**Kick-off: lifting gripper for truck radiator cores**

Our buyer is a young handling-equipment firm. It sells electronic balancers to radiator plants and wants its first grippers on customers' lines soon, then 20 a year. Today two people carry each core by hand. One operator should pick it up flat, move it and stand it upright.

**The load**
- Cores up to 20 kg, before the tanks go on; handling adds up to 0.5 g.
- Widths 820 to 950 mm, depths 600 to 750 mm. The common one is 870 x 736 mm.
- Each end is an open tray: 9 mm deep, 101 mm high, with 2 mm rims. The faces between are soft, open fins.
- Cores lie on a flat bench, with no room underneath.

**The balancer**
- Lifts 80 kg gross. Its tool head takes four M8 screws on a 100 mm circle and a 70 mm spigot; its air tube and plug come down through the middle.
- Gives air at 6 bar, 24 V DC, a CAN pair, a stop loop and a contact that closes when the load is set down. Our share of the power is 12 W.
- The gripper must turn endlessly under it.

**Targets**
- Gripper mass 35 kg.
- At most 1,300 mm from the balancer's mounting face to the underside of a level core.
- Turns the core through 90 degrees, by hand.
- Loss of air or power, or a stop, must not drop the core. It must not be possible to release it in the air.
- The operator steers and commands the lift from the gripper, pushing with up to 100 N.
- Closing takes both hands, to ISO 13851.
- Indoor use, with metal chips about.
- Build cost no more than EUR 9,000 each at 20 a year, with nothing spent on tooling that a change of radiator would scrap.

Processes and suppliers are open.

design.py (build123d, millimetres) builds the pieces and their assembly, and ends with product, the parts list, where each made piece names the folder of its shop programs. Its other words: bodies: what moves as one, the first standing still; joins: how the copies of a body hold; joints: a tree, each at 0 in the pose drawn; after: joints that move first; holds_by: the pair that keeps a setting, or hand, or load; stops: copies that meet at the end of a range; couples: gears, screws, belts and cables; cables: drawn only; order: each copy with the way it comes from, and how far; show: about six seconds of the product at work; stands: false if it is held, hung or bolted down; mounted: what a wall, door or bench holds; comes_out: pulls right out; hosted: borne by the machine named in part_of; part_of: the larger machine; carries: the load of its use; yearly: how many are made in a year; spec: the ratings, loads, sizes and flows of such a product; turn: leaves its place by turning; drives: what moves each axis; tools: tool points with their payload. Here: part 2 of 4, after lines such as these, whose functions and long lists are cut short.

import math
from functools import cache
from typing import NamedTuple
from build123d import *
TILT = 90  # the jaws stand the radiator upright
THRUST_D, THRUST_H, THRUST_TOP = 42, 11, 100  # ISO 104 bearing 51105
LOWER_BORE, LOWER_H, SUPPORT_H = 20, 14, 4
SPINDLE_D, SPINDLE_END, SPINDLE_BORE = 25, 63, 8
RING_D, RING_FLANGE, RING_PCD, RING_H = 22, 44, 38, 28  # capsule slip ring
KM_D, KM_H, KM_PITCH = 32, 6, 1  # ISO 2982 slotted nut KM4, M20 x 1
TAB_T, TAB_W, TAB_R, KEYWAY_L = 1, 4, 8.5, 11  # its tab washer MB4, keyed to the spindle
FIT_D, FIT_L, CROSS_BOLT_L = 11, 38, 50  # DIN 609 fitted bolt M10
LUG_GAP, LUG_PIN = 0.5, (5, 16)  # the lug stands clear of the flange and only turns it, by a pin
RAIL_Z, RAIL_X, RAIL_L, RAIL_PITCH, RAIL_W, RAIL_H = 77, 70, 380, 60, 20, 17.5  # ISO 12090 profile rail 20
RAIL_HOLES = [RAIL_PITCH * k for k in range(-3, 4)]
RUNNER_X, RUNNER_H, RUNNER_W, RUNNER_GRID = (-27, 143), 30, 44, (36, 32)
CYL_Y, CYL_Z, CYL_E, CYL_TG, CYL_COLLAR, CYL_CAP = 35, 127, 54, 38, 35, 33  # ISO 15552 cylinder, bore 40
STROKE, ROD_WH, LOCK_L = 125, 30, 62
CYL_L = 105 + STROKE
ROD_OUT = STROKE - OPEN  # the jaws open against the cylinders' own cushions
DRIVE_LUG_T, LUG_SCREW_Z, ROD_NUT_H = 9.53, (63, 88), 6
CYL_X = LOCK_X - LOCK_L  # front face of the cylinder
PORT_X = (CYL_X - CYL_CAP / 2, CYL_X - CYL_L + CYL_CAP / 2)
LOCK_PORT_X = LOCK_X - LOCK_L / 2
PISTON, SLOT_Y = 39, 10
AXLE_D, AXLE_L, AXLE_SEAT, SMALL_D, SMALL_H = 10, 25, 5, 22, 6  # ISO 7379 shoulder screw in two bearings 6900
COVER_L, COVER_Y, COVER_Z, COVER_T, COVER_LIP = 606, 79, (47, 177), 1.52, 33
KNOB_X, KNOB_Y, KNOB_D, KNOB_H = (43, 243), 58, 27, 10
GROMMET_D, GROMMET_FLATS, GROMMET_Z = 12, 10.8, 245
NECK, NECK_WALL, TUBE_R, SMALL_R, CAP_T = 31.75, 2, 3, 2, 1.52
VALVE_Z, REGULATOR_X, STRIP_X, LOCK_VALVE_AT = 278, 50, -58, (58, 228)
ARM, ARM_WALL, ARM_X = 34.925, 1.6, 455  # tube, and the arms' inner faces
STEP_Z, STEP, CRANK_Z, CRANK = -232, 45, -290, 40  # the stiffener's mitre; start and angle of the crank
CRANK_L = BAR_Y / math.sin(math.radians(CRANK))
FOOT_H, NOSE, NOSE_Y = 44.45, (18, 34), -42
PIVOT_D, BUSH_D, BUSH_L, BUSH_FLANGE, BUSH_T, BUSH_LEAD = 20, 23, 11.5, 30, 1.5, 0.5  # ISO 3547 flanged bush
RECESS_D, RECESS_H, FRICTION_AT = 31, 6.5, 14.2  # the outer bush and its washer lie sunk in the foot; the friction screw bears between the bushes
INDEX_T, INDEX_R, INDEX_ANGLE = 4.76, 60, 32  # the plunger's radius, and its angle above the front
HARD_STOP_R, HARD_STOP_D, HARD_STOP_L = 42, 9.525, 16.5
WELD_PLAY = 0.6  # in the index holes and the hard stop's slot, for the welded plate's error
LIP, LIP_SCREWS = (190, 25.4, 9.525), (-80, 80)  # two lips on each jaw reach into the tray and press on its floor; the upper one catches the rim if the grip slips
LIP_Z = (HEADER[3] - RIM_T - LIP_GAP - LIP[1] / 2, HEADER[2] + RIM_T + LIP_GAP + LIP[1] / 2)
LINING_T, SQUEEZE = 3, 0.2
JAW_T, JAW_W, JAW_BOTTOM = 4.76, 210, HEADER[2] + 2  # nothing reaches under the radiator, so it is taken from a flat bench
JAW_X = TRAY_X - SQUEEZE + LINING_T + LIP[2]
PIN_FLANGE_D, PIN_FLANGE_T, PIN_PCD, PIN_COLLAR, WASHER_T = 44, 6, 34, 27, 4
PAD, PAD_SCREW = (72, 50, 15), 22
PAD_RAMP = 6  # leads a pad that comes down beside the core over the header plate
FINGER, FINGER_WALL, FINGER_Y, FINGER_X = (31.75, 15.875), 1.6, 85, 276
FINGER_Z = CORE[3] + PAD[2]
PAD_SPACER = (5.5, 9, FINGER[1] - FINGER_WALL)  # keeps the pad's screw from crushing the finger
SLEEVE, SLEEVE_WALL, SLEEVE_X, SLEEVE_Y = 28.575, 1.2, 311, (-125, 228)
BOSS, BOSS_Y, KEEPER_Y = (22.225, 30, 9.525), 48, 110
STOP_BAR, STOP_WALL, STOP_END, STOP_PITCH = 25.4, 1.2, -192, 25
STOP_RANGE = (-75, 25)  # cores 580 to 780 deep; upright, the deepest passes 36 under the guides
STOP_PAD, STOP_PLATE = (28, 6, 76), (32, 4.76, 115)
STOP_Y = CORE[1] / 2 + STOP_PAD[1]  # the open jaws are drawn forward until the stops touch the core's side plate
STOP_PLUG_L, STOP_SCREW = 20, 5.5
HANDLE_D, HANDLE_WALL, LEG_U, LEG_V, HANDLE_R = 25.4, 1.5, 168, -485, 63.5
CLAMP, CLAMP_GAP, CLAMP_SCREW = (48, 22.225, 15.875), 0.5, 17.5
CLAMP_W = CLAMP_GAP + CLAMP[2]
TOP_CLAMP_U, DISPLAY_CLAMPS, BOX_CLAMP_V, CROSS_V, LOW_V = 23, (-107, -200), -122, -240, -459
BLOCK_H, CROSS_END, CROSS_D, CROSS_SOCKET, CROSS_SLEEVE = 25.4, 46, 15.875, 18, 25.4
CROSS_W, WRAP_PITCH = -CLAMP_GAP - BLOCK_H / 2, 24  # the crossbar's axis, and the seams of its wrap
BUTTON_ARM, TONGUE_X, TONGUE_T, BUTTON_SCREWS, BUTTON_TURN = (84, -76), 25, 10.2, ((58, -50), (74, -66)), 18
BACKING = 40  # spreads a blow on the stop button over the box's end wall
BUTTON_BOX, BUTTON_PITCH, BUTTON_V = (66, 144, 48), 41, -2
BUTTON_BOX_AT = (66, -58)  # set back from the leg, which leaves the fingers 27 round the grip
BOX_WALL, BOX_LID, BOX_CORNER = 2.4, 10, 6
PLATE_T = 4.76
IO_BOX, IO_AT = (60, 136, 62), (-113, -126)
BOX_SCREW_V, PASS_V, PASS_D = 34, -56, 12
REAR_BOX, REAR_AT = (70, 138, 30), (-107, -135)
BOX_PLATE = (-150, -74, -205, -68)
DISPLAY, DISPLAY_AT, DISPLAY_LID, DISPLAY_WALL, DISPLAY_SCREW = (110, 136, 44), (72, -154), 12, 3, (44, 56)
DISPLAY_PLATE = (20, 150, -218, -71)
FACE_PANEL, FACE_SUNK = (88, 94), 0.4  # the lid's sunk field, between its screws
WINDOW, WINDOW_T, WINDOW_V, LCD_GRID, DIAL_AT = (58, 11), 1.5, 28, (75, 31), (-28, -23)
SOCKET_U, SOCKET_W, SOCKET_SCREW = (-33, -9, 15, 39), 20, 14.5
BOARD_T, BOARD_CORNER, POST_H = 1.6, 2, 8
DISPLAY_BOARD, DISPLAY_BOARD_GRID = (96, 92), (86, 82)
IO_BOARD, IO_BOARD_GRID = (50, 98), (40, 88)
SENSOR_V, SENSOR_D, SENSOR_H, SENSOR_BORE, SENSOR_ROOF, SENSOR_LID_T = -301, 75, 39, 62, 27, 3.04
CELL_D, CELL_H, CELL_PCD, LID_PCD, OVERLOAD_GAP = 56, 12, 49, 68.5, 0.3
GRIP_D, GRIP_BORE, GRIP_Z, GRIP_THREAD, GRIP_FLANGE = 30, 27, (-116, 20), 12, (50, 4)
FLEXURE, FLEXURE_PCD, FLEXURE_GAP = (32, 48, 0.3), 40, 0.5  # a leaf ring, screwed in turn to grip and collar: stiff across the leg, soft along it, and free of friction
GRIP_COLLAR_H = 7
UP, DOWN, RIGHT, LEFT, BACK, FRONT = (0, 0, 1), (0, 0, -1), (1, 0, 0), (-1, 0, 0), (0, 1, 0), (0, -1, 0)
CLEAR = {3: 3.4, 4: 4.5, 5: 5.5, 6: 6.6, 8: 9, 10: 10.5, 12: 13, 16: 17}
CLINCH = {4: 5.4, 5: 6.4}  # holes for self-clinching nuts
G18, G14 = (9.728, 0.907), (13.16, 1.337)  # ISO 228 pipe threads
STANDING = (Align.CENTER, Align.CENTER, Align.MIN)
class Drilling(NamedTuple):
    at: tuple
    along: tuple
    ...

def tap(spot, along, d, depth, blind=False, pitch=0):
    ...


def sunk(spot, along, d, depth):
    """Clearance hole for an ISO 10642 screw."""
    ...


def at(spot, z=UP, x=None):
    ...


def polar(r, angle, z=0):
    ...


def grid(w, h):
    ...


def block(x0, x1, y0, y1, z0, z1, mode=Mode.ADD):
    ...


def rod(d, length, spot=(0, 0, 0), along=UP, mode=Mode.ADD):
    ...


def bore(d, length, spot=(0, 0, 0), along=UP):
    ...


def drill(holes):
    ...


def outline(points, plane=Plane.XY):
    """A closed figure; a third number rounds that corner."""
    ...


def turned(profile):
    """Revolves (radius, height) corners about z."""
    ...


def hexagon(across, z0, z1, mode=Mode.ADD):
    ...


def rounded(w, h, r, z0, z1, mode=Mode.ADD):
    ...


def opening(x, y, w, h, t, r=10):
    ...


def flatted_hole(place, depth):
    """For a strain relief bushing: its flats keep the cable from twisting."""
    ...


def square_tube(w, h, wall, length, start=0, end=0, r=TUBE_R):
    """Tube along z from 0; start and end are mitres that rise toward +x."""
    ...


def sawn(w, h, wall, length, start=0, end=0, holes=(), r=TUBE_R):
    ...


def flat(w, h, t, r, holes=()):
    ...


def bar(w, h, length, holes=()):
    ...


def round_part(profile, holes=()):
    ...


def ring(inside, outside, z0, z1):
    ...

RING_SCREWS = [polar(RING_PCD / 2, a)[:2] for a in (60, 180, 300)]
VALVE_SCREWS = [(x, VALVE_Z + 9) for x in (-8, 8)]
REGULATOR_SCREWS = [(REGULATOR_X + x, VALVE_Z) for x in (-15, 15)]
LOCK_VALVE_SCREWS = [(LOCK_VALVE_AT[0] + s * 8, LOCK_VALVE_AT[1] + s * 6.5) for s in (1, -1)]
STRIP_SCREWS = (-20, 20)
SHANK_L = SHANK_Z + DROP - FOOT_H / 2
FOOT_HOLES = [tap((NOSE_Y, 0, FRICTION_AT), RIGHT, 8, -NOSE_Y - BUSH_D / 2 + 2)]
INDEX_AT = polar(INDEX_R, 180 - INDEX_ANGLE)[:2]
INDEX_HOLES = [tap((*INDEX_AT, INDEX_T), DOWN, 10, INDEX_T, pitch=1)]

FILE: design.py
def make_stiffener_cap():
    return flat(round(ARM * math.sqrt(2), 1), ARM, CAP_T, TUBE_R)


def make_arm_crank():
    return sawn(ARM, ARM, ARM_WALL, CRANK_L, -CRANK / 2, -CRANK / 2)


def make_arm_shank():
    return sawn(ARM, ARM, ARM_WALL, SHANK_L, start=CRANK / 2)


def make_arm_foot():
    """The pivot's bore runs along z, from the jaw's side; the nose carries the friction screw."""
    with BuildPart() as foot:
        block(-ARM / 2, ARM / 2, -FOOT_H / 2, FOOT_H / 2, 0, ARM)
        with BuildSketch(Plane.YZ.offset(NOSE_Y)):
            with Locations((0, ARM / 2)):
                SlotOverall(NOSE[1], NOSE[0])
        extrude(amount=-NOSE_Y - ARM / 2)
        bore(BUSH_D, ARM)
        bore(RECESS_D, RECESS_H, (0, 0, ARM), DOWN)
        chamfer(foot.edges().filter_by(GeomType.CIRCLE).filter_by(lambda e: abs(e.radius - BUSH_D / 2) < 0.01), BUSH_LEAD)
        drill(FOOT_HOLES)
    return foot.part


def make_index_plate():
    """Carries the index plunger; the ends of its slot are the hard stops of the tilt."""
    with BuildPart() as plate:
        extrude(outline([(22, 26, 4), (-28, 26), (INDEX_AT[0] + 2, INDEX_AT[1] + 18, 10), (INDEX_AT[0] - 18, INDEX_AT[1], 10), (-56, 4, 12), (-56, -56, 44), (22, -56, 18)]), INDEX_T, UP)
        with BuildSketch():
            Circle(BUSH_FLANGE / 2 + 1)
            SlotArc(CenterArc((0, 0), HARD_STOP_R, 270 - TILT, TILT), HARD_STOP_D + WELD_PLAY)
        extrude(amount=INDEX_T, mode=Mode.SUBTRACT)
        drill(INDEX_HOLES)
    return plate.part


# ---------------------------------------------------------------- jaws
PIN_SCREWS = [polar(PIN_PCD / 2, a)[:2] for a in (45, 135, 225, 315)]
PIN_SEAT = ARM_X - BUSH_T - JAW_X - JAW_T  # from the jaw plate to the inner bush
PIN_END = PIN_SEAT + ARM - RECESS_H + 2 * BUSH_T + 0.5  # end play
PIN_PROFILE = [(0, 0.5 - JAW_T), (PIVOT_D / 2 - 0.52, 0.5 - JAW_T), (PIVOT_D / 2 - 0.02, 1 - JAW_T), (PIVOT_D / 2 - 0.02, 0), (PIN_FLANGE_D / 2, 0), (PIN_FLANGE_D / 2, PIN_FLANGE_T), (PIN_COLLAR / 2, PIN_FLANGE_T),
               (PIN_COLLAR / 2, PIN_SEAT), (PIVOT_D / 2 - 0.02, PIN_SEAT), (PIVOT_D / 2 - 0.02, PIN_END - 1), (PIVOT_D / 2 - 0.6, PIN_END), (0, PIN_END)]  # f7
PIN_HOLES = [tap((0, 0, PIN_END), DOWN, 6, 15, True), *(tap((*p, 0), UP, 5, PIN_FLANGE_T) for p in PIN_SCREWS)]
WASHER_HOLES = [sunk((0, 0, WASHER_T), DOWN, 6, WASHER_T)]
WASHER_PROFILE = [(CLEAR[6] / 2, 0), (PIN_COLLAR / 2, 0), (PIN_COLLAR / 2, WASHER_T), (CLEAR[6] / 2, WASHER_T)]
JAW_HOLES = [Drilling((0, 0, 0), UP, PIVOT_D, JAW_T, "ream"), Drilling((0, -HARD_STOP_R, 0), UP, round(HARD_STOP_D + 0.1, 1), JAW_T), *(sunk((*p, 0), UP, 5, JAW_T) for p in PIN_SCREWS),
             *(Drilling((s * x, y, 0), UP, 5 + WELD_PLAY, JAW_T) for x, y, _ in (polar(INDEX_R, 180 - INDEX_ANGLE), polar(INDEX_R, 180 - INDEX_ANGLE + TILT)) for s in (1, -1))]
FINGER_L = JAW_X - FINGER_X
FINGER_HOLES = [Drilling((0, -side * FINGER[1] / 2, JAW_X - SLEEVE_X + s * PAD_SCREW), (0, side, 0), d, FINGER_WALL + 0.5) for side, d in ((1, CLEAR[5]), (-1, PAD_SPACER[1] + 0.2)) for s in (1, -1)]
SLEEVE_HOLES = [Drilling((0, SLEEVE / 2, BOSS_Y - SLEEVE_Y[0]), FRONT, 11, SLEEVE_WALL + 0.5), Drilling((SLEEVE / 2, 0, KEEPER_Y - SLEEVE_Y[0]), LEFT, 4, SLEEVE)]
BOSS_HOLES = [tap((0, 0, BOSS[2]), DOWN, 10, BOSS[2], pitch=1)]
PAD_HOLES = [sunk((s * PAD_SCREW, 0, 0), UP, 5, PAD[2])._replace(sink=13.2) for s in (1, -1)]  # the heads lie 1 under the face
LIP_HOLES = [tap((y, 0, LIP[2]), DOWN, 6, LIP[2]) for y in LIP_SCREWS]
STOP_L = STOP_Y - STOP_END
STOP_HOLES = [Drilling((0, STOP_BAR / 2, BOSS_Y - STOP_END - y), FRONT, 5.2, STOP_WALL + 0.5) for y in range(STOP_RANGE[0], STOP_RANGE[1] + 1, STOP_PITCH)]
STOP_SLOT, STOP_SLOT_AT = (STOP_RANGE[1] - STOP_RANGE[0] + 4.3, 4.3), KEEPER_Y - STOP_END - sum(STOP_RANGE) / 2
STOP_PLUG_W = round(STOP_BAR - 2 * STOP_WALL - 0.3, 1)
STOP_PLUG_HOLES = [tap((0, s * STOP_SCREW, STOP_PLUG_L), DOWN, 5, STOP_PLUG_L) for s in (1, -1)]
STOP_PLATE_TOP = 14  # above the middle of the stop bar


def make_pivot_pin():
    return round_part(PIN_PROFILE, PIN_HOLES)


def make_hard_stop_pin():
    return round_part([(0, 0), (HARD_STOP_D / 2, 0), (HARD_STOP_D / 2, HARD_STOP_L), (0, HARD_STOP_L)])


def make_pivot_washer():
    return round_part(WASHER_PROFILE, WASHER_HOLES)


def make_jaw_plate():
    top = FINGER_Z + FINGER[1] + 3
    with BuildPart() as plate:
        extrude(outline([(-JAW_W / 2, JAW_BOTTOM, 6), (JAW_W / 2, JAW_BOTTOM, 6), (JAW_W / 2, top, 3), (FINGER_Y - 20, top, 3), (40, 36, 10), (-40, 36, 10), (20 - FINGER_Y, top, 3), (-JAW_W / 2, top, 3)]), JAW_T, UP)
        for y in LIP_SCREWS:
            opening(y, sum(LIP_Z) / 2, 28, 40, JAW_T)  # lightening windows
            for z in LIP_Z:
                bore(CLEAR[6], JAW_T, (y, z, 0))
        drill(JAW_HOLES)
    return plate.part


def make_finger():
    return sawn(*FINGER, FINGER_WALL, FINGER_L, holes=FINGER_HOLES, r=SMALL_R)


def make_finger_cap():
    return flat(*FINGER, CAP_T, SMALL_R)


def make_jaw_tube():
    return sawn(SLEEVE, SLEEVE, SLEEVE_WALL, SLEEVE_Y[1] - SLEEVE_Y[0], holes=SLEEVE_HOLES)


def make_plunger_boss():
    return bar(*BOSS, BOSS_HOLES)


def make_pad():
    with BuildPart() as pad:
        Box(*PAD, align=STANDING)
        chamfer(pad.edges().filter_by(Axis.Y).group_by(Axis.Z)[0], PAD_RAMP)
        drill(PAD_HOLES)
    return pad.part


def make_pad_spacer():
    return ring(*PAD_SPACER[:2], 0, PAD_SPACER[2])


def make_jaw_lining():
    return flat(*LIP[:2], LINING_T, 2)


def make_lip():
    return bar(*LIP, LIP_HOLES)


def make_stop_bar():
    with BuildPart() as tube:
        square_tube(STOP_BAR, STOP_BAR, STOP_WALL, STOP_L, r=SMALL_R)
        with BuildSketch(Plane.YZ):
            with Locations((0, STOP_SLOT_AT)):
                SlotOverall(*STOP_SLOT, rotation=90)
        extrude(amount=STOP_BAR, both=True, mode=Mode.SUBTRACT)
        drill(STOP_HOLES)
    return tube.part


def make_stop_plug():
    return flat(STOP_PLUG_W, STOP_PLUG_W, STOP_PLUG_L, 2, STOP_PLUG_HOLES)


def make_stop_plate():
    with BuildPart() as plate:
        rounded(STOP_PLATE[0], STOP_PLATE[2], 3, 0, STOP_PLATE[1])
        for s in (1, -1):
            bore(CLEAR[5], STOP_PLATE[1], (0, STOP_PLATE[2] / 2 - STOP_PLATE_TOP + s * STOP_SCREW, 0))
    return plate.part


def make_stop_pad():
    return flat(STOP_PAD[0], STOP_PAD[2], STOP_PAD[1], 3)


# ---------------------------------------------------------------- handlebar
CLAMP_HOLES = [Drilling((s * CLAMP_SCREW, 0, CLAMP_GAP), UP, CLEAR[6], CLAMP[2]) for s in (1, -1)]
BLOCK_HOLES = [tap((s * CLAMP_SCREW, 0, -CLAMP_GAP), DOWN, 6, BLOCK_H) for s in (1, -1)]
CROSS_END_HOLES = [Drilling((CROSS_END, 0, CROSS_W), LEFT, 16, CROSS_SOCKET, blind=True), tap((CROSS_END - 9, 0, -CLAMP_GAP - BLOCK_H), UP, 5, BLOCK_H / 2)]
BUTTON_ARM_HOLES = {s: [Drilling((x, -s * CLAMP[1] / 2, w), (0, s, 0), CLEAR[4], TONGUE_T) for x, w in BUTTON_SCREWS] for s in (1, -1)}  # right, left
BUTTON_SEATS = [Pos(s * (LEG_U - BUTTON_BOX_AT[0]), LOW_V + (CLAMP[1] + BUTTON_BOX[1]) / 2, BUTTON_BOX_AT[1]) * Rot(0, s * BUTTON_TURN, 0) * Pos(0, 0, -BUTTON_BOX[2] / 2) for s in (1, -1)]
BUTTON_FEET = [(BUTTON_SEATS[0].inverse() * Pos(LEG_U - x, LOW_V, w)).position for x, w in BUTTON_SCREWS]
BACKING_HOLES = [tap((u, w - BUTTON_BOX[2] / 2, PLATE_T), DOWN, 4, PLATE_T) for u, _, w in BUTTON_FEET]
CROSS_GAP = 2 * (LEG_U - CROSS_END)
CROSS_L = CROSS_GAP + 2 * CROSS_SOCKET - 2
SENSOR_PROFILE = [(SENSOR_BORE / 2, SENSOR_LID_T), (SENSOR_D / 2, SENSOR_LID_T), (SENSOR_D / 2, SENSOR_H - 2), (SENSOR_D / 2 - 2, SENSOR_H), (HANDLE_D / 2 + 0.6, SENSOR_H), (HANDLE_D / 2 + 0.1, SENSOR_H - 0.5), (HANDLE_D / 2 + 0.1, SENSOR_ROOF),
                  (CELL_D / 2 + 0.03, SENSOR_ROOF), (CELL_D / 2 + 0.03, SENSOR_ROOF - 2), (SENSOR_BORE / 2, SENSOR_ROOF - 2)]  # the step centres the load cell
CELL_SCREWS = [polar(CELL_PCD / 2, a)[:2] for a in (30, 150, 270)]
LID_SCREWS = [polar(LID_PCD / 2, a)[:2] for a in (30, 150, 270)]
SENSOR_SET, SENSOR_GLAND_Z, EYE_AT = (SENSOR_ROOF + SENSOR_H) / 2, 13, polar(24, 205)[:2]
SENSOR_SET_TURNS = (300, 60)
SENSOR_HOLES = [*(tap((*p, SENSOR_ROOF), UP, 4, 7, True) for p in CELL_SCREWS), *(tap((*p, SENSOR_LID_T), UP, 3, 7, True) for p in LID_SCREWS),
                *(tap(polar(SENSOR_D / 2, a, SENSOR_SET), polar(-1, a), 6, 26) for a in SENSOR_SET_TURNS), tap((0, SENSOR_D / 2, SENSOR_GLAND_Z), FRONT, 12, 8, pitch=1.5)]
SENSOR_LID_HOLES = [tap((*EYE_AT, SENSOR_LID_T), DOWN, 5, SENSOR_LID_T, pitch=0.5), *(Drilling((*p, SENSOR_LID_T), DOWN, CLEAR[3], SENSOR_LID_T) for p in LID_SCREWS)]
GRIP_PROFILE = [(GRIP_BORE / 2, GRIP_Z[0]), (GRIP_FLANGE[0] / 2, GRIP_Z[0]), (GRIP_FLANGE[0] / 2, GRIP_Z[0] + GRIP_FLANGE[1]), (GRIP_D / 2, GRIP_Z[0] + GRIP_FLANGE[1]), (GRIP_D / 2, GRIP_Z[1] - 0.5), (GRIP_D / 2 - 0.5, GRIP_Z[1]), (GRIP_BORE / 2, GRIP_Z[1])]
FLEXURE_SCREWS = [[polar(FLEXURE_PCD / 2, a)[:2] for a in range(first, 360, 120)] for first in (30, 90)]  # into the grip, into the collar
FLEXURE_Z = GRIP_Z[0] - FLEXURE_GAP - FLEXURE[2]
GRIP_COLLAR_Z, COLLAR_SET_TURNS = FLEXURE_Z - FLEXURE_GAP - GRIP_COLLAR_H, (0, 120)
GRIP_HOLES = [*(tap((*p, GRIP_Z[0]), UP, 3, GRIP_FLANGE[1]) for p in FLEXURE_SCREWS[0]), *(Drilling((*p, GRIP_Z[0]), UP, 7, GRIP_FLANGE[1]) for p in FLEXURE_SCREWS[1])]
GRIP_COLLAR_PROFILE = [(HANDLE_D / 2 + 0.1, 0), (FLEXURE[1] / 2 - 0.5, 0), (FLEXURE[1] / 2 + 0.5, 1), (FLEXURE[1] / 2 + 0.5, GRIP_COLLAR_H), (HANDLE_D / 2 + 0.1, GRIP_COLLAR_H)]
GRIP_COLLAR_HOLES = [*(tap((*p, GRIP_COLLAR_H), DOWN, 3, GRIP_COLLAR_H) for p in FLEXURE_SCREWS[1]), *(Drilling((*p, GRIP_COLLAR_H), DOWN, 7, GRIP_COLLAR_H) for p in FLEXURE_SCREWS[0]),
                     *(tap(polar(FLEXURE[1] / 2 + 0.5, a, GRIP_COLLAR_H / 2), polar(-1, a), 4, 12.5) for a in COLLAR_SET_TURNS)]


def make_handlebar():
    with BuildPart() as handlebar:
        with BuildLine():
            FilletPolyline((-LEG_U, LEG_V), (-LEG_U, 0), (LEG_U, 0), (LEG_U, LEG_V), radius=HANDLE_R)
        with BuildSketch(Plane((-LEG_U, LEG_V, 0), z_dir=BACK)):
            Circle(HANDLE_D / 2)
            Circle(HANDLE_D / 2 - HANDLE_WALL, mode=Mode.SUBTRACT)
        sweep()
    return handlebar.part


def clamp_block(reach, z0, z1, holes):
    with BuildPart() as clamp:
        block(-CLAMP[0] / 2, reach, -CLAMP[1] / 2, CLAMP[1] / 2, z0, z1)
        bore(HANDLE_D, CLAMP[1], (0, -CLAMP[1] / 2, 0), BACK)
        drill(holes)
    return clamp.part


def make_clamp_half():
    return clamp_block(CLAMP[0] / 2, CLAMP_GAP, CLAMP_W, CLAMP_HOLES)


def make_crossbar_end():
    return clamp_block(CROSS_END, -CLAMP_GAP - BLOCK_H, -CLAMP_GAP, BLOCK_HOLES + CROSS_END_HOLES)


def button_arm_outline():
    (reach, rear), front, back = BUTTON_ARM, -CLAMP_GAP, -CLAMP_GAP - BLOCK_H
    with BuildSketch() as figure:
        add(outline([(-CLAMP[0] / 2, front), (-CLAMP[0] / 2, back), (TONGUE_X + 3, back, 8), (reach - 36, rear, 6), (reach, rear, 6), (reach, rear + 26, 6), (TONGUE_X + 12, front, 6)]))
        Circle(HANDLE_D / 2, mode=Mode.SUBTRACT)
    return Plane.XZ * figure.sketch


def make_right_button_arm():
    """Half a clamp, with a tongue that reaches back under the box."""
    with BuildPart() as arm:
        extrude(button_arm_outline(), CLAMP[1] / 2, both=True)
        block(TONGUE_X, BUTTON_ARM[0], TONGUE_T - CLAMP[1] / 2, CLAMP[1], 0, BUTTON_ARM[1], Mode.SUBTRACT)
        drill(BLOCK_HOLES + BUTTON_ARM_HOLES[1])
    return arm.part


def make_left_button_arm():
    right = make_right_button_arm()
    with BuildPart() as arm:
        mirror(right, Plane.XZ)
    return arm.part


def make_box_backing():
    return flat(BACKING, BACKING, PLATE_T, 3, BACKING_HOLES)


def make_crossbar():
    return round_part([(0, 0), (CROSS_D / 2, 0), (CROSS_D / 2, CROSS_L), (0, CROSS_L)])


def make_display_plate():
    u0, u1, v0, v1 = DISPLAY_PLATE
    edge, half = LEG_U + CLAMP[0] / 2, CLAMP[1] / 2
    tabs = [p for v in DISPLAY_CLAMPS[::-1] for p in ((u1, v - half), (edge, v - half, 2), (edge, v + half, 2), (u1, v + half))]
    with BuildPart() as plate:
        extrude(outline([(u0, v0, 3), (u1, v0, 3), *tabs, (u1, v1, 3), (u1 - 22, v1, 3), (u1 - 22, v1 - 18), (u0, v1 - 18, 3)]), PLATE_T, UP)
        for v in DISPLAY_CLAMPS:
            for s in (1, -1):
                bore(CLEAR[6], PLATE_T, (LEG_U + s * CLAMP_SCREW, v, 0))
        for u, v in grid(2 * DISPLAY_SCREW[0], 2 * DISPLAY_SCREW[1]):
            bore(CLEAR[4], PLATE_T, (DISPLAY_AT[0] + u, DISPLAY_AT[1] + v, 0))
        with BuildSketch():  # lightening window
            with Locations(DISPLAY_AT):
                RectangleRounded(70, 76, 12)
        extrude(amount=PLATE_T, mode=Mode.SUBTRACT)
    return plate.part


def make_box_plate():
    u0, u1, v0, v1 = BOX_PLATE
    edge, half = -LEG_U - CLAMP[0] / 2, CLAMP[1] / 2
    with BuildPart() as plate:
        extrude(outline([(u0, v0, 3), (u1, v0, 3), (u1, v1, 3), (u0, v1, 3), (u0, BOX_CLAMP_V + half), (edge, BOX_CLAMP_V + half, 2), (edge, BOX_CLAMP_V - half, 2), (u0, BOX_CLAMP_V - half)]), PLATE_T, UP)
        for s in (1, -1):
            bore(CLEAR[6], PLATE_T, (-LEG_U + s * CLAMP_SCREW, BOX_CLAMP_V, 0))
            bore(CLEAR[4], PLATE_T, (IO_AT[0], IO_AT[1] + s * BOX_SCREW_V, 0))
        bore(PASS_D + 6, PLATE_T, (IO_AT[0], IO_AT[1] + PASS_V, 0))  # the boxes' smaller holes keep the leads off this edge
    return plate.part


def make_display_box():
    (w, h, d), wall = DISPLAY, DISPLAY_WALL
    with BuildPart() as box:
        rounded(w, h, 6, 0, d)
        rounded(w - 2 * wall, h - 2 * wall, 3, wall, d, Mode.SUBTRACT)
        block(-w / 2 + wall, w / 2 - wall, h / 2 - 6, h / 2 - wall, wall, d)  # thicker under the sockets
        for u, v in grid(2 * DISPLAY_SCREW[0], 2 * DISPLAY_SCREW[1]):  # corner posts, front and back, for the inserts
            for z0, z1 in ((0, 9), (d - 9, d)):
                block(u - math.copysign(5, u), math.copysign(w / 2 - wall, u), v - math.copysign(5, v), math.copysign(h / 2 - wall, v), z0, z1)
            bore(5, 7, (u, v, 0))
            bore(5, 9, (u, v, d), DOWN)
        for u, v in grid(*DISPLAY_BOARD_GRID):
            rod(7, POST_H, (u, v, wall))
            bore(2.3, POST_H + 0.5, (u, v, wall + POST_H), DOWN)
        for u in SOCKET_U:
            block(u - 8.3, u + 8.3, h / 2 - 6, h / 2, SOCKET_W - 8.3, SOCKET_W + 8.3, Mode.SUBTRACT)
            for s in (1, -1):
                bore(2.3, 8, (u, h / 2, SOCKET_W + s * SOCKET_SCREW), FRONT)
    return box.part


def make_display_lid():
    (w, h, _), wall, d = DISPLAY, DISPLAY_WALL, DISPLAY_LID
    with BuildPart() as lid:
        rounded(w, h, 6, 0, d)
        fillet(lid.edges().group_by(Axis.Z)[-1], 2.5)
        rounded(w - 2 * wall, h - 2 * wall, 3, 0, d - wall, Mode.SUBTRACT)
        for u, v in grid(2 * DISPLAY_SCREW[0], 2 * DISPLAY_SCREW[1]):
            rod(13, d - wall, (u, v, 0))
            bore(CLEAR[4], d, (u, v, 0))
            bore(9, 3.5, (u, v, d), DOWN)
        for u, v in grid(*LCD_GRID):
            rod(5.5, d - wall - 1, (u, WINDOW_V + v, 1))
            bore(1.7, 7, (u, WINDOW_V + v, 1))
        block(-WINDOW[0] / 2, WINDOW[0] / 2, WINDOW_V - WINDOW[1] / 2, WINDOW_V + WINDOW[1] / 2, 0, d, Mode.SUBTRACT)
        block(-WINDOW[0] / 2 - 5.3, WINDOW[0] / 2 + 5.3, WINDOW_V - WINDOW[1] / 2 - 5.3, WINDOW_V + WINDOW[1] / 2 + 5.3, 0, d - wall + WINDOW_T, Mode.SUBTRACT)
        rounded(*FACE_PANEL, 3, d - FACE_SUNK, d, Mode.SUBTRACT)
        bore(7.3, d, (*DIAL_AT, 0))
    return lid.part


def make_window():
    return flat(WINDOW[0] + 10, WINDOW[1] + 10, WINDOW_T, 1)


def circuit_board(size, screws):
    with BuildPart() as board:
        rounded(*size, BOARD_CORNER, 0, BOARD_T)
        for p in grid(*screws):
            bore(3.2, BOARD_T, (*p, 0))
    return board.part


def make_display_board():
    return circuit_board(DISPLAY_BOARD, DISPLAY_BOARD_GRID)


def make_io_board():
    return circuit_board(IO_BOARD, IO_BOARD_GRID)


def make_sensor_head():
    return round_part(SENSOR_PROFILE, SENSOR_HOLES)

def make_sensor_lid():
    with BuildPart() as lid:
        add(ring(GRIP_D + 2, SENSOR_D, 0, SENSOR_LID_T))
        drill(SENSOR_LID_HOLES)
    return lid.part


def make_grip_tube():
    return round_part(GRIP_PROFILE, GRIP_HOLES)


def make_grip_flexure():
    with BuildPart() as flexure:
        add(ring(*FLEXURE[:2], 0, FLEXURE[2]))
        for p in sum(FLEXURE_SCREWS, []):
            bore(3.2, FLEXURE[2], (*p, 0))
    return flexure.part


def make_grip_collar():
    return round_part(GRIP_COLLAR_PROFILE, GRIP_COLLAR_HOLES)


# ---------------------------------------------------------------- bought: fasteners
HEADS = {"ISO4762": {3: (5.5, 3), 4: (7, 4), 5: (8.5, 5), 6: (10, 6), 8: (13, 8), 10: (16, 10), 16: (24, 16)}, "ISO7380": {4: (7.6, 2.2), 5: (9.5, 2.75), 6: (10.5, 3.3)},
         "ISO7045": {2.5: (5, 2.1), 3: (5.6, 2.4), 4: (8, 3.1)}, "TAPPING": {2.2: (4.2, 1.8), 2.9: (5.5, 2.4)}}
KEYS = {3: 2.5, 4: 3, 5: 4, 6: 5, 8: 6, 10: 8, 16: 14}
NUTS = {"ISO10511 M4": (4, 7, 3.2, 5), "ISO7040 M5": (5, 8, 4.7, 6.2), "ISO7040 M6": (6, 10, 5.2, 7),
        "ISO4035 M6": (6, 10, 3.2), "ISO4035 M8": (8, 13, 4), "ISO4035 M10x1": (10, 16, 5), "ISO4035 M12x1.25": (12, 18, ROD_NUT_H)}
STANDARD = {
    "Host screw": "ISO4762 M8x25", "Spindle screw": "ISO4762 M4x25", "Top plug": "ISO4026 M5x5", "Side plug": "ISO4026 M4x4", "Housing screw": "ISO4762 M6x70", "Lug pin": "ISO2338 %dx%d" % LUG_PIN, "Slip ring screw": "ISO7045 M3x8",
    "Frame screw": "ISO7380 M5x20", "Foot screw": "ISO7380 M6x16", "Rail screw": "ISO7380 M6x16", "Cylinder screw": "ISO4762 M6x25", "Mount screw": "ISO7380 M6x20", "Bracket screw": "ISO4762 M6x30", "Bracket dowel": "ISO2338 5x12",
    "Bar screw": "ISO4762 M8x70", "Bar dowel": "ISO2338 6x16", "Lug screw": "ISO4762 M6x20", "Lock valve screw": "ISO4762 M3x25", "Flexure screw": "ISO7045 M3x5", "Collar set screw": "ISO4026 M4x10",
    "Rod nut": "ISO4035 M12x1.25", "Buffer nut": "ISO4035 M6", "Rack screw": "ISO4762 M5x16", "Runner screw": "ISO4762 M5x14", "Guide screw": "ISO7045 M3x6", "Wiper screw": "ISO7380 M4x10",
    "Cover screw": "ISO7380 M4x10", "Hood screw": "ISO7380 M4x6", "Valve screw": "ISO4762 M3x25", "Regulator screw": "ISO4762 M3x10", "Strip screw": "ISO7045 M2.5x6",
    "Arm screw": "ISO4762 M16x50", "Arm dowel": "ISO2338 4x12", "Pivot screw": "ISO10642 M5x10", "Washer screw": "ISO10642 M6x16", "Pad screw": "ISO10642 M5x40", "Friction nut": "ISO4035 M8", "Plunger nut": "ISO4035 M10x1",
    "Pad nut": "ISO7040 M5", "Lip screw": "ISO7380 M6x12", "Stop screw": "ISO7380 M5x16", "Top clamp screw": "ISO7380 M6x40", "Plate clamp screw": "ISO7380 M6x45", "Plate clamp nut": "ISO7040 M6",
    "Block clamp screw": "ISO7380 M6x35", "Crossbar screw": "ISO4026 M5x5", "Button box screw": "ISO7380 M4x18", "Box screw": "ISO7045 M4x16", "Box nut": "ISO10511 M4",
    "Box lid screw": "TAPPING 2.9x16", "Display screw": "ISO7380 M4x10", "Display lid screw": "ISO7045 M4x14", "Board screw": "TAPPING 2.9x9.5", "Socket screw": "TAPPING 2.9x9.5", "LCD screw": "TAPPING 2.2x6.5",
    "Sensor set screw": "ISO4026 M6x25", "Cell screw": "ISO4762 M4x18", "Sensor lid screw": "ISO7045 M3x8"}


@cache
def standard(name):
    """A screw, nut or dowel to its standard's sizes."""
    code = STANDARD[name]
    kind, size = code.split()
    with BuildPart() as part:
        if code in NUTS:
            d, across, h, *collar = NUTS[code]
            hexagon(across, 0, h)
            for top in collar:  # holds the nylon ring
                rod(0.94 * across, top)
            bore(d, 2 * h)
            return part.part
        d, length = map(float, size.lstrip("M").split("x"))
        if kind == "ISO2338":
            rod(d, length)
        elif kind == "ISO4026":
            rod(d, length, along=DOWN)
            hexagon(d / 2, -d / 2, 0, Mode.SUBTRACT)
        elif kind == "ISO10642":
            turned([(0, 0), (1.12 * d, 0), (d / 2, -0.62 * d), (d / 2, -length), (0, -length)])
            hexagon(KEYS[d] - 1, -0.4 * d, 0, Mode.SUBTRACT)
        else:
            head, h = HEADS[kind][d]
            crown = [(head / 2, h, h / 10)] if kind == "ISO4762" else [(head / 2, h, 0.8 * h)]
            turned([(0, -length), (d / 2, -length), (d / 2, 0), (head / 2, 0), *crown, (0, h)])
            if kind in ("ISO4762", "ISO7380"):
                hexagon(KEYS[d] - (kind == "ISO7380") * d / 6, h / 2, h, Mode.SUBTRACT)
            else:
                for w, l in ((d, d / 4), (d / 4, d)):
                    block(-w / 2, w / 2, -l / 2, l / 2, h / 2, h, Mode.SUBTRACT)
    return part.part


def stepped(steps, hole=0):
    """Stacks (diameter, from, to) along z; a negative diameter is a hexagon across its flats."""
    with BuildPart() as part:
        for d, z0, z1 in steps:
            if d < 0:
                hexagon(-d, z0, z1)
            else:
                rod(d, z1 - z0, (0, 0, z0))
        if hole:
            bore(hole, 400, (0, 0, -200))
    return part.part


def clinch_nut(d):
    return stepped([(CLINCH[d], -0.9, 0), ({4: 7.9, 5: 8.7}[d], 0, 2)], d)


def dome_nut():
    with BuildPart() as nut:
        hexagon(16, 0, 8)
        turned([(0, 8), (7.6, 8), (7.6, 20, 7.5), (0, 20)])
        bore(10, 12)
    return nut.part


def fitted_bolt():
    return stepped([(-16, 0, 7), (FIT_D, -FIT_L, 0), (10, -CROSS_BOLT_L, -FIT_L)])


def shoulder_screw():
    with BuildPart() as screw:
        add(stepped([(8, -13, 0), (AXLE_D, 0, AXLE_L), (16, AXLE_L, AXLE_L + 7)]))
        hexagon(5, AXLE_L + 3, AXLE_L + 7, Mode.SUBTRACT)
    return screw.part


BUFFER_HEAD, BUFFER_L = 7, 35


def buffer_screw():
    """The urethane tip ends at z = 0."""
    return stepped([(6, -BUFFER_HEAD - BUFFER_L, -BUFFER_HEAD), (-10, -BUFFER_HEAD, -3), (8, -3, 0)])


FRICTION_L = 40


def friction_screw():
    """The brass tip ends at z = 0."""
    with BuildPart() as screw:
        turned([(0, 0), (2.5, 0), (2.5, 3), (4, 3), (4, FRICTION_L), (8, FRICTION_L), (8, FRICTION_L + 6, 2), (0, FRICTION_L + 6)])
        hexagon(5, FRICTION_L + 2, FRICTION_L + 6, Mode.SUBTRACT)
    return screw.part


def cover_knob():
    return round_part([(0, -6), (2.5, -6), (2.5, 0), (KNOB_D / 2, 0), (KNOB_D / 2, KNOB_H, 6), (0, KNOB_H)])


def tube_plug(w, wall):
    # its ribs, 0.6 over size, are drawn as a plain shank
    with BuildPart() as plug:
        rounded(w, w, TUBE_R, 0, 3)
        rounded(w - 2 * wall + 0.08, w - 2 * wall + 0.08, 1, -10, 0)
        rounded(w - 2 * wall - 3, w - 2 * wall - 3, 1, -10, 0, Mode.SUBTRACT)
    return plug.part


def round_plug(d):
    # its ribs, 0.6 over size, are drawn as a plain shank
    return round_part([(0, 0), (d / 2 - 1.5, 0), (d / 2 - 1.5, -10), (d / 2 + 0.04, -10), (d / 2 + 0.04, 0), (d / 2 + 2.5, 0), (d / 2 + 2.5, 2.5, 1), (0, 2.5)])


def handlebar_plug():
    inside = HANDLE_D / 2 - HANDLE_WALL
    return round_part([(0, 0), (inside - 1.2, 0), (inside - 1.2, -11), (inside - 0.2, -11), (inside + 0.25, -9), (inside + 0.25, -2), (inside - 0.2, -2), (inside - 0.2, 0), (HANDLE_D / 2, 0), (HANDLE_D / 2, 5, 2), (0, 5)])


PLUNGER_THREAD, PLUNGER_HEX, PLUNGER_TRAVEL = 17, 6, 5


def plunger_body():
    return stepped([(10, -PLUNGER_THREAD, 0), (-13, 0, PLUNGER_HEX)], 5.05)


def plunger_pin(knob):
    tip = -PLUNGER_THREAD - PLUNGER_TRAVEL
    return round_part([(0, tip), (2.1, tip), (2.48, tip + 0.4), (2.48, PLUNGER_HEX), *[(r, PLUNGER_HEX + z, *rest) for r, z, *rest in knob]])


SLIM_KNOB = [(7, 0), (7, 20, 3), (0, 20)]
MUSHROOM_KNOB = [(6.5, 0), (6, 17, 2), (11.5, 20, 1), (11.5, 26, 3.5), (0, 26)]


# ---------------------------------------------------------------- bought: bearings, guides and air
def lock_nut():
    with BuildPart() as nut:
        add(ring(LOWER_BORE, KM_D, 0, KM_H))
        with PolarLocations(KM_D / 2, 4):
            Box(4, TAB_W, KM_H, align=STANDING, mode=Mode.SUBTRACT)
    return nut.part


def tab_washer():
    """The inner tab lies in the spindle's keyway, and one of the outer tabs is bent down into a slot of the nut."""
    w, slot = TAB_W / 2 - 0.1, KM_D / 2 - 2
    with BuildPart() as washer:
        rod(2 * slot - 1, TAB_T)
        with PolarLocations(slot + 1, 10, 360 / 11, 360 * 10 / 11):
            Box(6, 2 * w, TAB_T, align=STANDING)
        block(slot - 2, slot + 0.1 + TAB_T, -w, w, 0, TAB_T)
        block(slot + 0.1, slot + 0.1 + TAB_T, -w, w, -3, 0)
        bore(LOWER_BORE + 0.1, TAB_T)
        block(TAB_R, LOWER_BORE / 2 + 1, -w, w, 0, TAB_T)
    return washer.part


def o_ring():
    return Torus(12, 0.75)


BALL_D, RACE_R = 6.35, (SPINDLE_D + THRUST_D) / 4


def thrust_washer(hole, outside):
    with BuildPart() as washer:
        add(ring(hole, outside, 0, (THRUST_H - 0.55 * BALL_D) / 2))
        fillet(washer.edges().filter_by(GeomType.CIRCLE).group_by(Axis.Z)[0], 0.6)
        with Locations((0, 0, THRUST_H / 2 + 0.02 * (BALL_D - 1))):
            Torus(RACE_R, 0.52 * BALL_D, mode=Mode.SUBTRACT)
    return washer.part


def thrust_balls():
    with BuildPart() as cage:
        Cylinder(RACE_R + 0.58 * BALL_D, 0.35 * BALL_D)
        Cylinder(RACE_R - 0.58 * BALL_D, THRUST_H, mode=Mode.SUBTRACT)
        with PolarLocations(RACE_R, 14):
            Sphere(BALL_D / 2)
    return cage.part


def rail_section(play=0):
    w = RAIL_W / 2 + play
    half = [(w, 0), (w, 6), (w - 2.5, 8.5), (w - 2.5, 10.5), (w, 13), (w, RAIL_H + play - 2), (w - 2, RAIL_H + play)]
    return outline([(-y, z) for y, z in half[::-1]] + half, Plane.YZ)


RAIL_THREADS = [Drilling((x, 0, 0), UP, 6, 10) for x in RAIL_HOLES]
RUNNER_THREADS = [Drilling((*p, RUNNER_H), DOWN, 5, 7.5) for p in grid(*RUNNER_GRID)]


def rail():
    with BuildPart() as part:
        extrude(rail_section(), RAIL_L / 2, both=True)
        drill(RAIL_THREADS)
    return part.part


def runner():
    with BuildPart() as part:
        block(-25.25, 25.25, -RUNNER_W / 2, RUNNER_W / 2, 4.6, RUNNER_H)
        block(-38.75, 38.75, 0.5 - RUNNER_W / 2, RUNNER_W / 2 - 0.5, 4.6, RUNNER_H - 1)  # end caps with the seals
        extrude(rail_section(0.03), 40, both=True, mode=Mode.SUBTRACT)
        drill(RUNNER_THREADS)
    return part.part


CYL_THREADS = [Drilling((*p, z), way, 6, 16) for p in grid(CYL_TG, CYL_TG) for z, way in ((LOCK_L, DOWN), (-CYL_L, UP))]
CYL_PORTS = [*(Drilling((0, CYL_E / 2, x - CYL_X), FRONT, G14[0], 9, pitch=G14[1]) for x in PORT_X), Drilling((0, CYL_E / 2, LOCK_PORT_X - CYL_X), FRONT, G18[0], 8, pitch=G18[1])]
BARREL, SLOT_Z, ROD_D, ROD_THREAD = 50, 22.6, 16, 24
ROD_SHOULDER = LOCK_L + ROD_WH + ROD_OUT


def cylinder():
    with BuildPart() as body:
        rounded(CYL_E, CYL_E, 7, -CYL_CAP, LOCK_L)
        rounded(BARREL, BARREL, 9, CYL_CAP - CYL_L, -CYL_CAP)
        rounded(CYL_E, CYL_E, 7, -CYL_L, CYL_CAP - CYL_L)
        rod(CYL_COLLAR - 0.1, 21.3, (0, 0, LOCK_L))
        rod(CYL_COLLAR - 0.1, 4, (0, 0, -CYL_L), DOWN)
        bore(40, CYL_L - 2 * CYL_CAP, (0, 0, CYL_CAP - CYL_L))
        bore(ROD_D + 0.06, LOCK_L + 60, (0, 0, -CYL_CAP))
        for s in (1, -1):  # slots for the switches
            block(s * SLOT_Y - 1.3, s * SLOT_Y + 1.3, SLOT_Z, BARREL / 2, CYL_CAP - CYL_L, -CYL_CAP, Mode.SUBTRACT)
            bore(4, CYL_L - 2 * CYL_CAP, (s * SLOT_Y, SLOT_Z, CYL_CAP - CYL_L))
        drill(CYL_THREADS + CYL_PORTS)
        for port, way in zip(CYL_PORTS, (DOWN, UP)):
            bore(5, 14, port.at, FRONT)
            bore(4, CYL_CAP / 2 + 1, (0, CYL_E / 2 - 12, port.at[2]), way)
    return body.part


def piston_rod():
    back = CYL_CAP - CYL_L + ROD_OUT
    return stepped([(39.94, back, back + PISTON), (ROD_D, back + PISTON, ROD_SHOULDER), (12, ROD_SHOULDER, ROD_SHOULDER + ROD_THREAD)])


def push_in(thread, length, across, mouths, stem=()):
    """A push-in fitting: its thread points to -z; a mouth is (place, way, tube, length of its socket)."""
    with BuildPart() as fitting:
        add(stepped([(thread, -length, 0), *(stem or [(-across, 0, 5)])]))
        for spot, way, tube, reach in mouths:
            rod(tube + 5.5, reach, spot, tuple(-c for c in way))
        bore(3, length + 9, (0, 0, -length))
        for spot, way, tube, reach in mouths:
            bore(tube, min(reach - 1, 12), spot, tuple(-c for c in way))
    return fitting.part


ELBOW_H, ELBOW_REACH, STRAIGHT_H, CHECK_H, PILOT_AT, BRANCH_H = 14.5, 21, 19, 44, (15, 32), 26


def straight(thread, length, across, tube):
    return push_in(thread, length, across, [((0, 0, STRAIGHT_H), UP, tube, STRAIGHT_H - 5)])


def elbow(thread, length, across):
    return push_in(thread, length, across, [((ELBOW_REACH, 0, ELBOW_H), RIGHT, 6, ELBOW_REACH)], [(-across, 0, 5), (12.4, 5, ELBOW_H + 6.2)])


def throttle_elbow():
    """The slotted needle that is sunk in its head sets the flow."""
    top = ELBOW_H + 6.2
    with BuildPart() as throttle:
        add(elbow(G18[0], 6, 13))
        add(ring(5, 7, top - 2, top), mode=Mode.SUBTRACT)
        block(-3, 3, -0.4, 0.4, top - 1.5, top, Mode.SUBTRACT)
    return throttle.part


def check_valve():
    return push_in(G14[0], 7, 17, [((0, 0, CHECK_H), UP, 6, 12), ((0, PILOT_AT[0], PILOT_AT[1]), BACK, 4, 10)], [(17, 0, 19), (-17, 19, 26), (15, 26, 38)])


CLOSE_MOUTHS, OPEN_MOUTHS = [(0, 0, 6), (13, 0, 6)], [(0, 16, 6), (-13, 16, 6), (0, 28, 4), (-13, 28, 4)]


def branch(mouths):
    """A distributor that swivels on its thread and hangs under the valve."""
    xs, ys = [0, *(m[0] for m in mouths)], [0, *(-m[1] for m in mouths)]
    with BuildPart() as part:
        add(push_in(G18[0], 6, 13, [], [(-13, 0, 5), (12, 5, 7)]))
        block(min(xs) - 6.2, max(xs) + 6.2, min(ys) - 6.2, max(ys) + 6.2, 7, 14)
        for x, y, tube in mouths:
            rod(tube + 5.5, BRANCH_H - 14, (x, -y, 14))
            bore(tube, BRANCH_H - 15, (x, -y, BRANCH_H), DOWN)
    return part.part


VALVE, VALVE_OUTLET, VALVE_EXHAUST, COIL_X, COIL_PLUG = (60, 27, 18), 9.5, 16, 55, 34
VALVE_PORTS = [Drilling((x, s * VALVE[1] / 2, VALVE[2] / 2), (0, -s, 0), G18[0], 7, pitch=G18[1]) for x, s in ((VALVE_OUTLET, 1), (-VALVE_OUTLET, 1), (0, -1), (VALVE_EXHAUST, -1), (-VALVE_EXHAUST, -1))]


def valve():
    with BuildPart() as body:
        Box(*VALVE, align=STANDING)
        block(-COIL_X + 13, COIL_X - 13, -11, 11, 0.5, VALVE[2] - 0.5)
        for s in (1, -1):
            block(s * COIL_X - 13, s * COIL_X + 13, -13, 13, 0.5, VALVE[2] - 0.5)
            rod(12, 8, (s * (COIL_X + 13), 0, VALVE[2] / 2), (s, 0, 0))
            block(s * COIL_X - 8, s * COIL_X + 8, 13, COIL_PLUG, 1, VALVE[2] - 1)
        for x, z in VALVE_SCREWS:
            bore(3.3, VALVE[2], (x, VALVE_Z - z, 0))
        drill(VALVE_PORTS)
    return body.part


REGULATOR_Y, REGULATOR_H, REGULATOR_FOOT, REGULATOR_OUT, LOCK_TAP = NECK / 2, 26, 7, (16, 28), LOCK_VALVE_AT[0] - REGULATOR_X


def regulator():
    """Air block: the supply comes in on top and feeds the lock valve below; through the non-return valve and regulator it leaves at the back."""
    with BuildPart() as body:
        block(-20, 20, -8, 8, 0, REGULATOR_FOOT)
        block(-10, 10, -20, 20, 0, 30)
        block(-14, 22, 10, 20, 8, 24)
        block(-14, 14, -20, -10, 8, 24)
        add(stepped([(18, 30, 44), (24, 44, 62)]))
        block(-30, -10, 9, 21, 9, 23)  # pressure switch
        rod(11.5, REGULATOR_H - 20, (0, 20, REGULATOR_Y), BACK)
        bore(6, 10, (0, REGULATOR_H, REGULATOR_Y), FRONT)
        rod(11.5, 14, (REGULATOR_OUT[0], 20, REGULATOR_Y), BACK)
        rod(11.5, 6, (REGULATOR_OUT[0], REGULATOR_OUT[1], REGULATOR_Y), DOWN)
        bore(6, 8, (REGULATOR_OUT[0], REGULATOR_OUT[1], REGULATOR_Y - 6))
        rod(9.5, REGULATOR_H - 20, (LOCK_TAP, -20, REGULATOR_Y), FRONT)
        bore(4, 10, (LOCK_TAP, -REGULATOR_H, REGULATOR_Y), BACK)
        for x, _ in REGULATOR_SCREWS:
            bore(CLEAR[3], REGULATOR_FOOT, (x - REGULATOR_X, 0, 0))
    return body.part


LOCK_VALVE, LOCK_COIL, MOUTH = (24, 20, 22), 24, 6


def lock_valve():
    """The supply comes in on top; the outlet's two mouths, below and in front, go to the rod locks, which it vents at rest."""
    w, h, d = LOCK_VALVE
    with BuildPart() as body:
        Box(w, h, d, align=STANDING)
        block(w / 2, w / 2 + LOCK_COIL, 1 - h / 2, h / 2 - 1, 1, d - 1)
        rod(8, MOUTH, (-w / 2, 0, d / 2), LEFT)  # silencer
        for spot, way in (((0, h / 2, REGULATOR_Y), BACK), ((0, -h / 2, REGULATOR_Y), FRONT), ((0, 0, d), UP)):
            rod(9.5, MOUTH, spot, way)
            bore(4, 10, Vector(spot) + Vector(way) * (MOUTH - 10), way)
        for x, z in LOCK_VALVE_SCREWS:
            bore(3.3, d, (x - LOCK_VALVE_AT[0], z - LOCK_VALVE_AT[1], 0))
    return body.part


# ---------------------------------------------------------------- bought: electrics
RING_FLANGE_T, RING_STUB, GLAND_H, GROMMET_F = 2.4, (2.7, 15.4), 22, 2
M12_SOCKET, M12_PLUG = (8, 4, 14), (6, 44)  # panel thread, hexagon and nose; the plug from and to
REED_L = 25
POLES, POLE_PITCH, STRIP_W, STRIP_T = 9, 8, 16.5, 3.5


def cylinder_switch():
    with BuildPart() as switch:
        rod(4, REED_L, (-REED_L / 2, 0, 0), RIGHT)
        block(-REED_L / 2, REED_L / 2, -1.25, 1.25, 0, 5)
    return switch.part


def slip_ring():
    """Hangs by its flange, rotor up; the stator's leads leave at the bottom."""
    with BuildPart() as case:
        add(stepped([(RING_FLANGE, 0, RING_FLANGE_T), (RING_D, RING_FLANGE_T - RING_H, 0)]))
        bore(6.06, 12, (0, 0, RING_FLANGE_T), DOWN)
        for p in RING_SCREWS:
            bore(CLEAR[3], RING_FLANGE_T, (*p, 0))
    return case.part


def line_socket():
    thread, nut, nose = M12_SOCKET
    return stepped([(16, -thread, 0), (-18, 0, nut), (12, nut, nose)])


def line_plug():
    (start, end), nose = M12_PLUG, M12_SOCKET[2]
    return round_part([(6, start), (7.5, start), (7.5, 18), (6.5, 18), (7.2, 20), (7.2, 34), (4.5, end), (0, end), (0, nose), (6, nose)])


def gland(thread=12, across=15, cable=6.5, length=8):
    with BuildPart() as part:
        add(stepped([(thread, -length, 0), (-across, 0, 3.5), (thread, 3.5, 5.5)]))
        turned([(0, 5.5), (across * 0.56, 5.5), (across * 0.56, GLAND_H, 4), (0, GLAND_H)])
        bore(cable, 40, (0, 0, -length))
    return part.part


ANGLE_H, ANGLE_REACH = 28, 26


def angle_gland():
    with BuildPart() as part:
        add(stepped([(16, -8, 0), (-19, 0, 4), (19, 4, ANGLE_H)]))
        with Locations((0, 0, ANGLE_H)):
            Sphere(10)
        rod(18, ANGLE_REACH, (0, 0, ANGLE_H), RIGHT)
        bore(8, ANGLE_REACH, (0, 0, ANGLE_H), RIGHT)
        bore(8, ANGLE_H + 8, (0, 0, -8))
    return part.part


def grommet(skin=0):
    with BuildPart() as part:
        add(stepped([(16, -COVER_T - GROMMET_F, -COVER_T), (GROMMET_D, -COVER_T, 0), (16, 0, GROMMET_F)]))
        bore(8, COVER_T + 2 * GROMMET_F - skin, (0, 0, -COVER_T - GROMMET_F))
    return part.part


def strain_relief():
    """Its two halves close on the cable and snap into a hole with flats."""
    r, panel, tail, head = GROMMET_D / 2, 2.5, 9.6, 6.4
    with BuildPart() as bushing:
        turned([(3, 0), (r - 0.1, 0), (r - 0.1, -panel), (r + 0.5, -panel), (r - 0.9, -tail), (3, -tail)])
        Box(2 * GROMMET_D, GROMMET_FLATS - 0.2, 2 * tail, mode=Mode.INTERSECT)
        turned([(3, 0), (7.5, 0), (7.5, head, 0.8), (3, head)])
        block(-GROMMET_D, GROMMET_D, -0.15, 0.15, -tail, 0, Mode.SUBTRACT)
    return bushing.part


def gland_nut(d):
    return stepped([(-GLAND_NUTS[d], 0, GLAND_NUT_H)], d)


def terminal_strip():
    with BuildPart() as strip:
        block(-POLES * POLE_PITCH / 2, POLES * POLE_PITCH / 2, -STRIP_W / 2, STRIP_W / 2, 0, STRIP_T)
        for k in range(POLES):
            x = (k - (POLES - 1) / 2) * POLE_PITCH
            for s in (1, -1):
                block(x - 3, x + 3, s * 2.8, s * STRIP_W / 2, STRIP_T, 13)
                bore(2.8, 5, (x, s * STRIP_W / 2, 4), (0, -s, 0))
        for x in STRIP_SCREWS:
            bore(2.7, STRIP_T, (x, 0, 0))
    return strip.part


def lid_screws(size):
    return grid(size[0] - 14, size[1] - 14)


def enclosure(size, holes, board=None):
    """A junction box, open toward +z, with posts for its lid and the entries that its maker cuts to order."""
    w, h, d = size
    with BuildPart() as box:
        rounded(w, h, BOX_CORNER, 0, d)
        rounded(w - 2 * BOX_WALL, h - 2 * BOX_WALL, BOX_CORNER - BOX_WALL, BOX_WALL, d, Mode.SUBTRACT)
        for p in lid_screws(size):
            rod(10, 14, (*p, d), DOWN)
            bore(2.3, 12, (*p, d), DOWN)
        for p in grid(*board) if board else ():
            rod(7, POST_H, (*p, BOX_WALL))
            bore(2.3, POST_H + 0.5, (*p, BOX_WALL + POST_H), DOWN)
        drill(holes)
    return box.part


LID_SEAT = BOX_LID - 3


def enclosure_lid(size, holes=()):
    w, h, _ = size
    with BuildPart() as lid:
        rounded(w, h, BOX_CORNER, 0, BOX_LID)
        fillet(lid.edges().group_by(Axis.Z)[-1], 2)
        rounded(w - 2 * BOX_WALL, h - 2 * BOX_WALL, BOX_CORNER - BOX_WALL, 0, BOX_LID - BOX_WALL, Mode.SUBTRACT)
        for p in lid_screws(size):
            rod(10, BOX_LID - BOX_WALL, (*p, 0))
            bore(3.2, BOX_LID, (*p, 0))
            bore(6.2, BOX_LID, (*p, LID_SEAT))
        for v in holes:
            bore(22.3, BOX_LID, (0, v, 0))
    return lid.part


BUTTONS = [BUTTON_V + k * BUTTON_PITCH for k in (1, 0, -1)]
BUTTON_ENTRIES, ENTRY_W = {1: (-9,), -1: (-9, 9)}, 11
IO_GLANDS, IO_GLAND_W, REAR_GLANDS = (-11, 11), 26, (-21, 25)
BOX_FIXINGS = [(0, s * BOX_SCREW_V) for s in (1, -1)]
IO_ENTRIES = [Drilling((0, IO_BOX[1] / 2, IO_GLAND_W), FRONT, 16.3, BOX_WALL), *(Drilling((u, -IO_BOX[1] / 2, IO_GLAND_W), BACK, 12.3, BOX_WALL) for u in IO_GLANDS)]
REAR_ENTRIES = [*(Drilling((-REAR_BOX[0] / 2, v, REAR_BOX[2] / 2), RIGHT, 16.3, BOX_WALL) for v in REAR_GLANDS), Drilling((0, -REAR_BOX[1] / 2, REAR_BOX[2] / 2), BACK, 12.3, BOX_WALL)]
GLAND_NUTS, GLAND_NUT_H = {12: 15, 16: 19}, 2.8


def button_box(s):
    with BuildPart() as box:
        add(enclosure(BUTTON_BOX, [Drilling((s * u, -BUTTON_BOX[1] / 2, w), BACK, CLEAR[4], BOX_WALL) for u, _, w in BUTTON_FEET]))
        for u in BUTTON_ENTRIES[s]:
            flatted_hole(at((u, BUTTON_BOX[1] / 2, ENTRY_W), FRONT), BOX_WALL)
    return box.part


def io_box():
    return enclosure(IO_BOX, [*IO_ENTRIES, *(Drilling((*p, 0), UP, CLEAR[4], BOX_WALL) for p in BOX_FIXINGS), Drilling((0, PASS_V, 0), UP, PASS_D, BOX_WALL)], IO_BOARD_GRID)


def rear_box():
    u, v = REAR_AT[0] - IO_AT[0], IO_AT[1] - REAR_AT[1]
    return enclosure(REAR_BOX, [*REAR_ENTRIES, *(Drilling((u, v + p[1], 0), UP, CLEAR[4], BOX_WALL) for p in BOX_FIXINGS), Drilling((u, v + PASS_V, 0), UP, PASS_D, BOX_WALL)])


BEZEL_D, BEZEL_H, BARREL_L, CONTACT_DEPTH, LABEL_T = 29.5, 9, 14, 46, 0.5


def button_bezel():
    return round_part([(8, -BARREL_L), (11, -BARREL_L), (11, 0), (BEZEL_D / 2, 0), (BEZEL_D / 2, 4), (13, BEZEL_H), (11.3, BEZEL_H), (11.3, 2), (8, 2)])


def button_cap():
    return round_part([(0, -BARREL_L), (7.97, -BARREL_L), (7.97, 6), (11.27, 6), (11.27, BEZEL_H + 0.5, 0.8), (0, BEZEL_H + 0.5)])


def stop_head():
    return round_part([(0, -BARREL_L), (7.97, -BARREL_L), (7.97, 6), (11.27, 6), (11.27, 24), (15, 27), (15, 39, 6), (0, 39)])


def contact_block():
    """With the ring nut that holds the button; z = 0 is the back of the panel."""
    with BuildPart() as contacts:
        rod(29, 16, along=DOWN)
        block(-15, 15, -15, 15, -16, BOX_WALL - CONTACT_DEPTH)
        bore(22, 16, along=DOWN)
    return contacts.part


SOCKET_T, SOCKET_IN, PLUG_H = 3, 12, 30


def panel_socket():
    with BuildPart() as socket:
        rounded(22, 2 * SOCKET_SCREW + 7, 2, 0, SOCKET_T)
        block(-8, 8, -8, 8, -SOCKET_IN, SOCKET_T + 9)
        for s in (1, -1):
            bore(3.2, SOCKET_T, (0, s * SOCKET_SCREW, 0))
    return socket.part


def cable_plug():
    with BuildPart() as plug:
        rounded(23, 22, 2.5, SOCKET_T, PLUG_H)
        block(-7.97, 7.97, -7.97, 7.97, SOCKET_T, SOCKET_T + 9, Mode.SUBTRACT)
        bore(16, 8, (0, 0, PLUG_H), DOWN)
    return plug.part


def lcd():
    with BuildPart() as module:
        block(-40, 40, -18, 18, -BOARD_T, 0)
        block(-35.6, 35.6, -12.1, 12.1, 0, 7.6)
        for p in grid(*LCD_GRID):
            bore(2.5, BOARD_T, (*p, 0), DOWN)
    return module.part


def encoder():
    with BuildPart() as body:
        block(-6, 6, -6, 6, -6.5, 0)
        rod(7, 7)
        bore(6.04, 7)
    return body.part


def dial():
    return round_part([(0, 15), (3, 15), (3, 4), (6.5, 4), (6.5, 0), (11.5, 0), (11.5, 3), (10, 4), (9.5, 16.5, 1.5), (0, 16.5)])


CELL_Z, HUB_D = SENSOR_ROOF - CELL_H, 36


def load_cell():
    hub, rim, top = HUB_D / 2, CELL_PCD / 2 - 4, SENSOR_ROOF - OVERLOAD_GAP
    with BuildPart() as cell:
        turned([(GRIP_D / 2, GRIP_Z[1] - GRIP_THREAD), (hub, GRIP_Z[1] - GRIP_THREAD), (hub, top - 6), (rim, top - 6), (rim, CELL_Z), (CELL_D / 2, CELL_Z), (CELL_D / 2, SENSOR_ROOF), (rim, SENSOR_ROOF),
                (rim, top - 5), (hub, top - 5), (hub, top), (GRIP_BORE / 2, top), (GRIP_BORE / 2, GRIP_Z[1]), (GRIP_D / 2, GRIP_Z[1])])
        for p in CELL_SCREWS:
            bore(CLEAR[4], CELL_H, (*p, CELL_Z))
    return cell.part
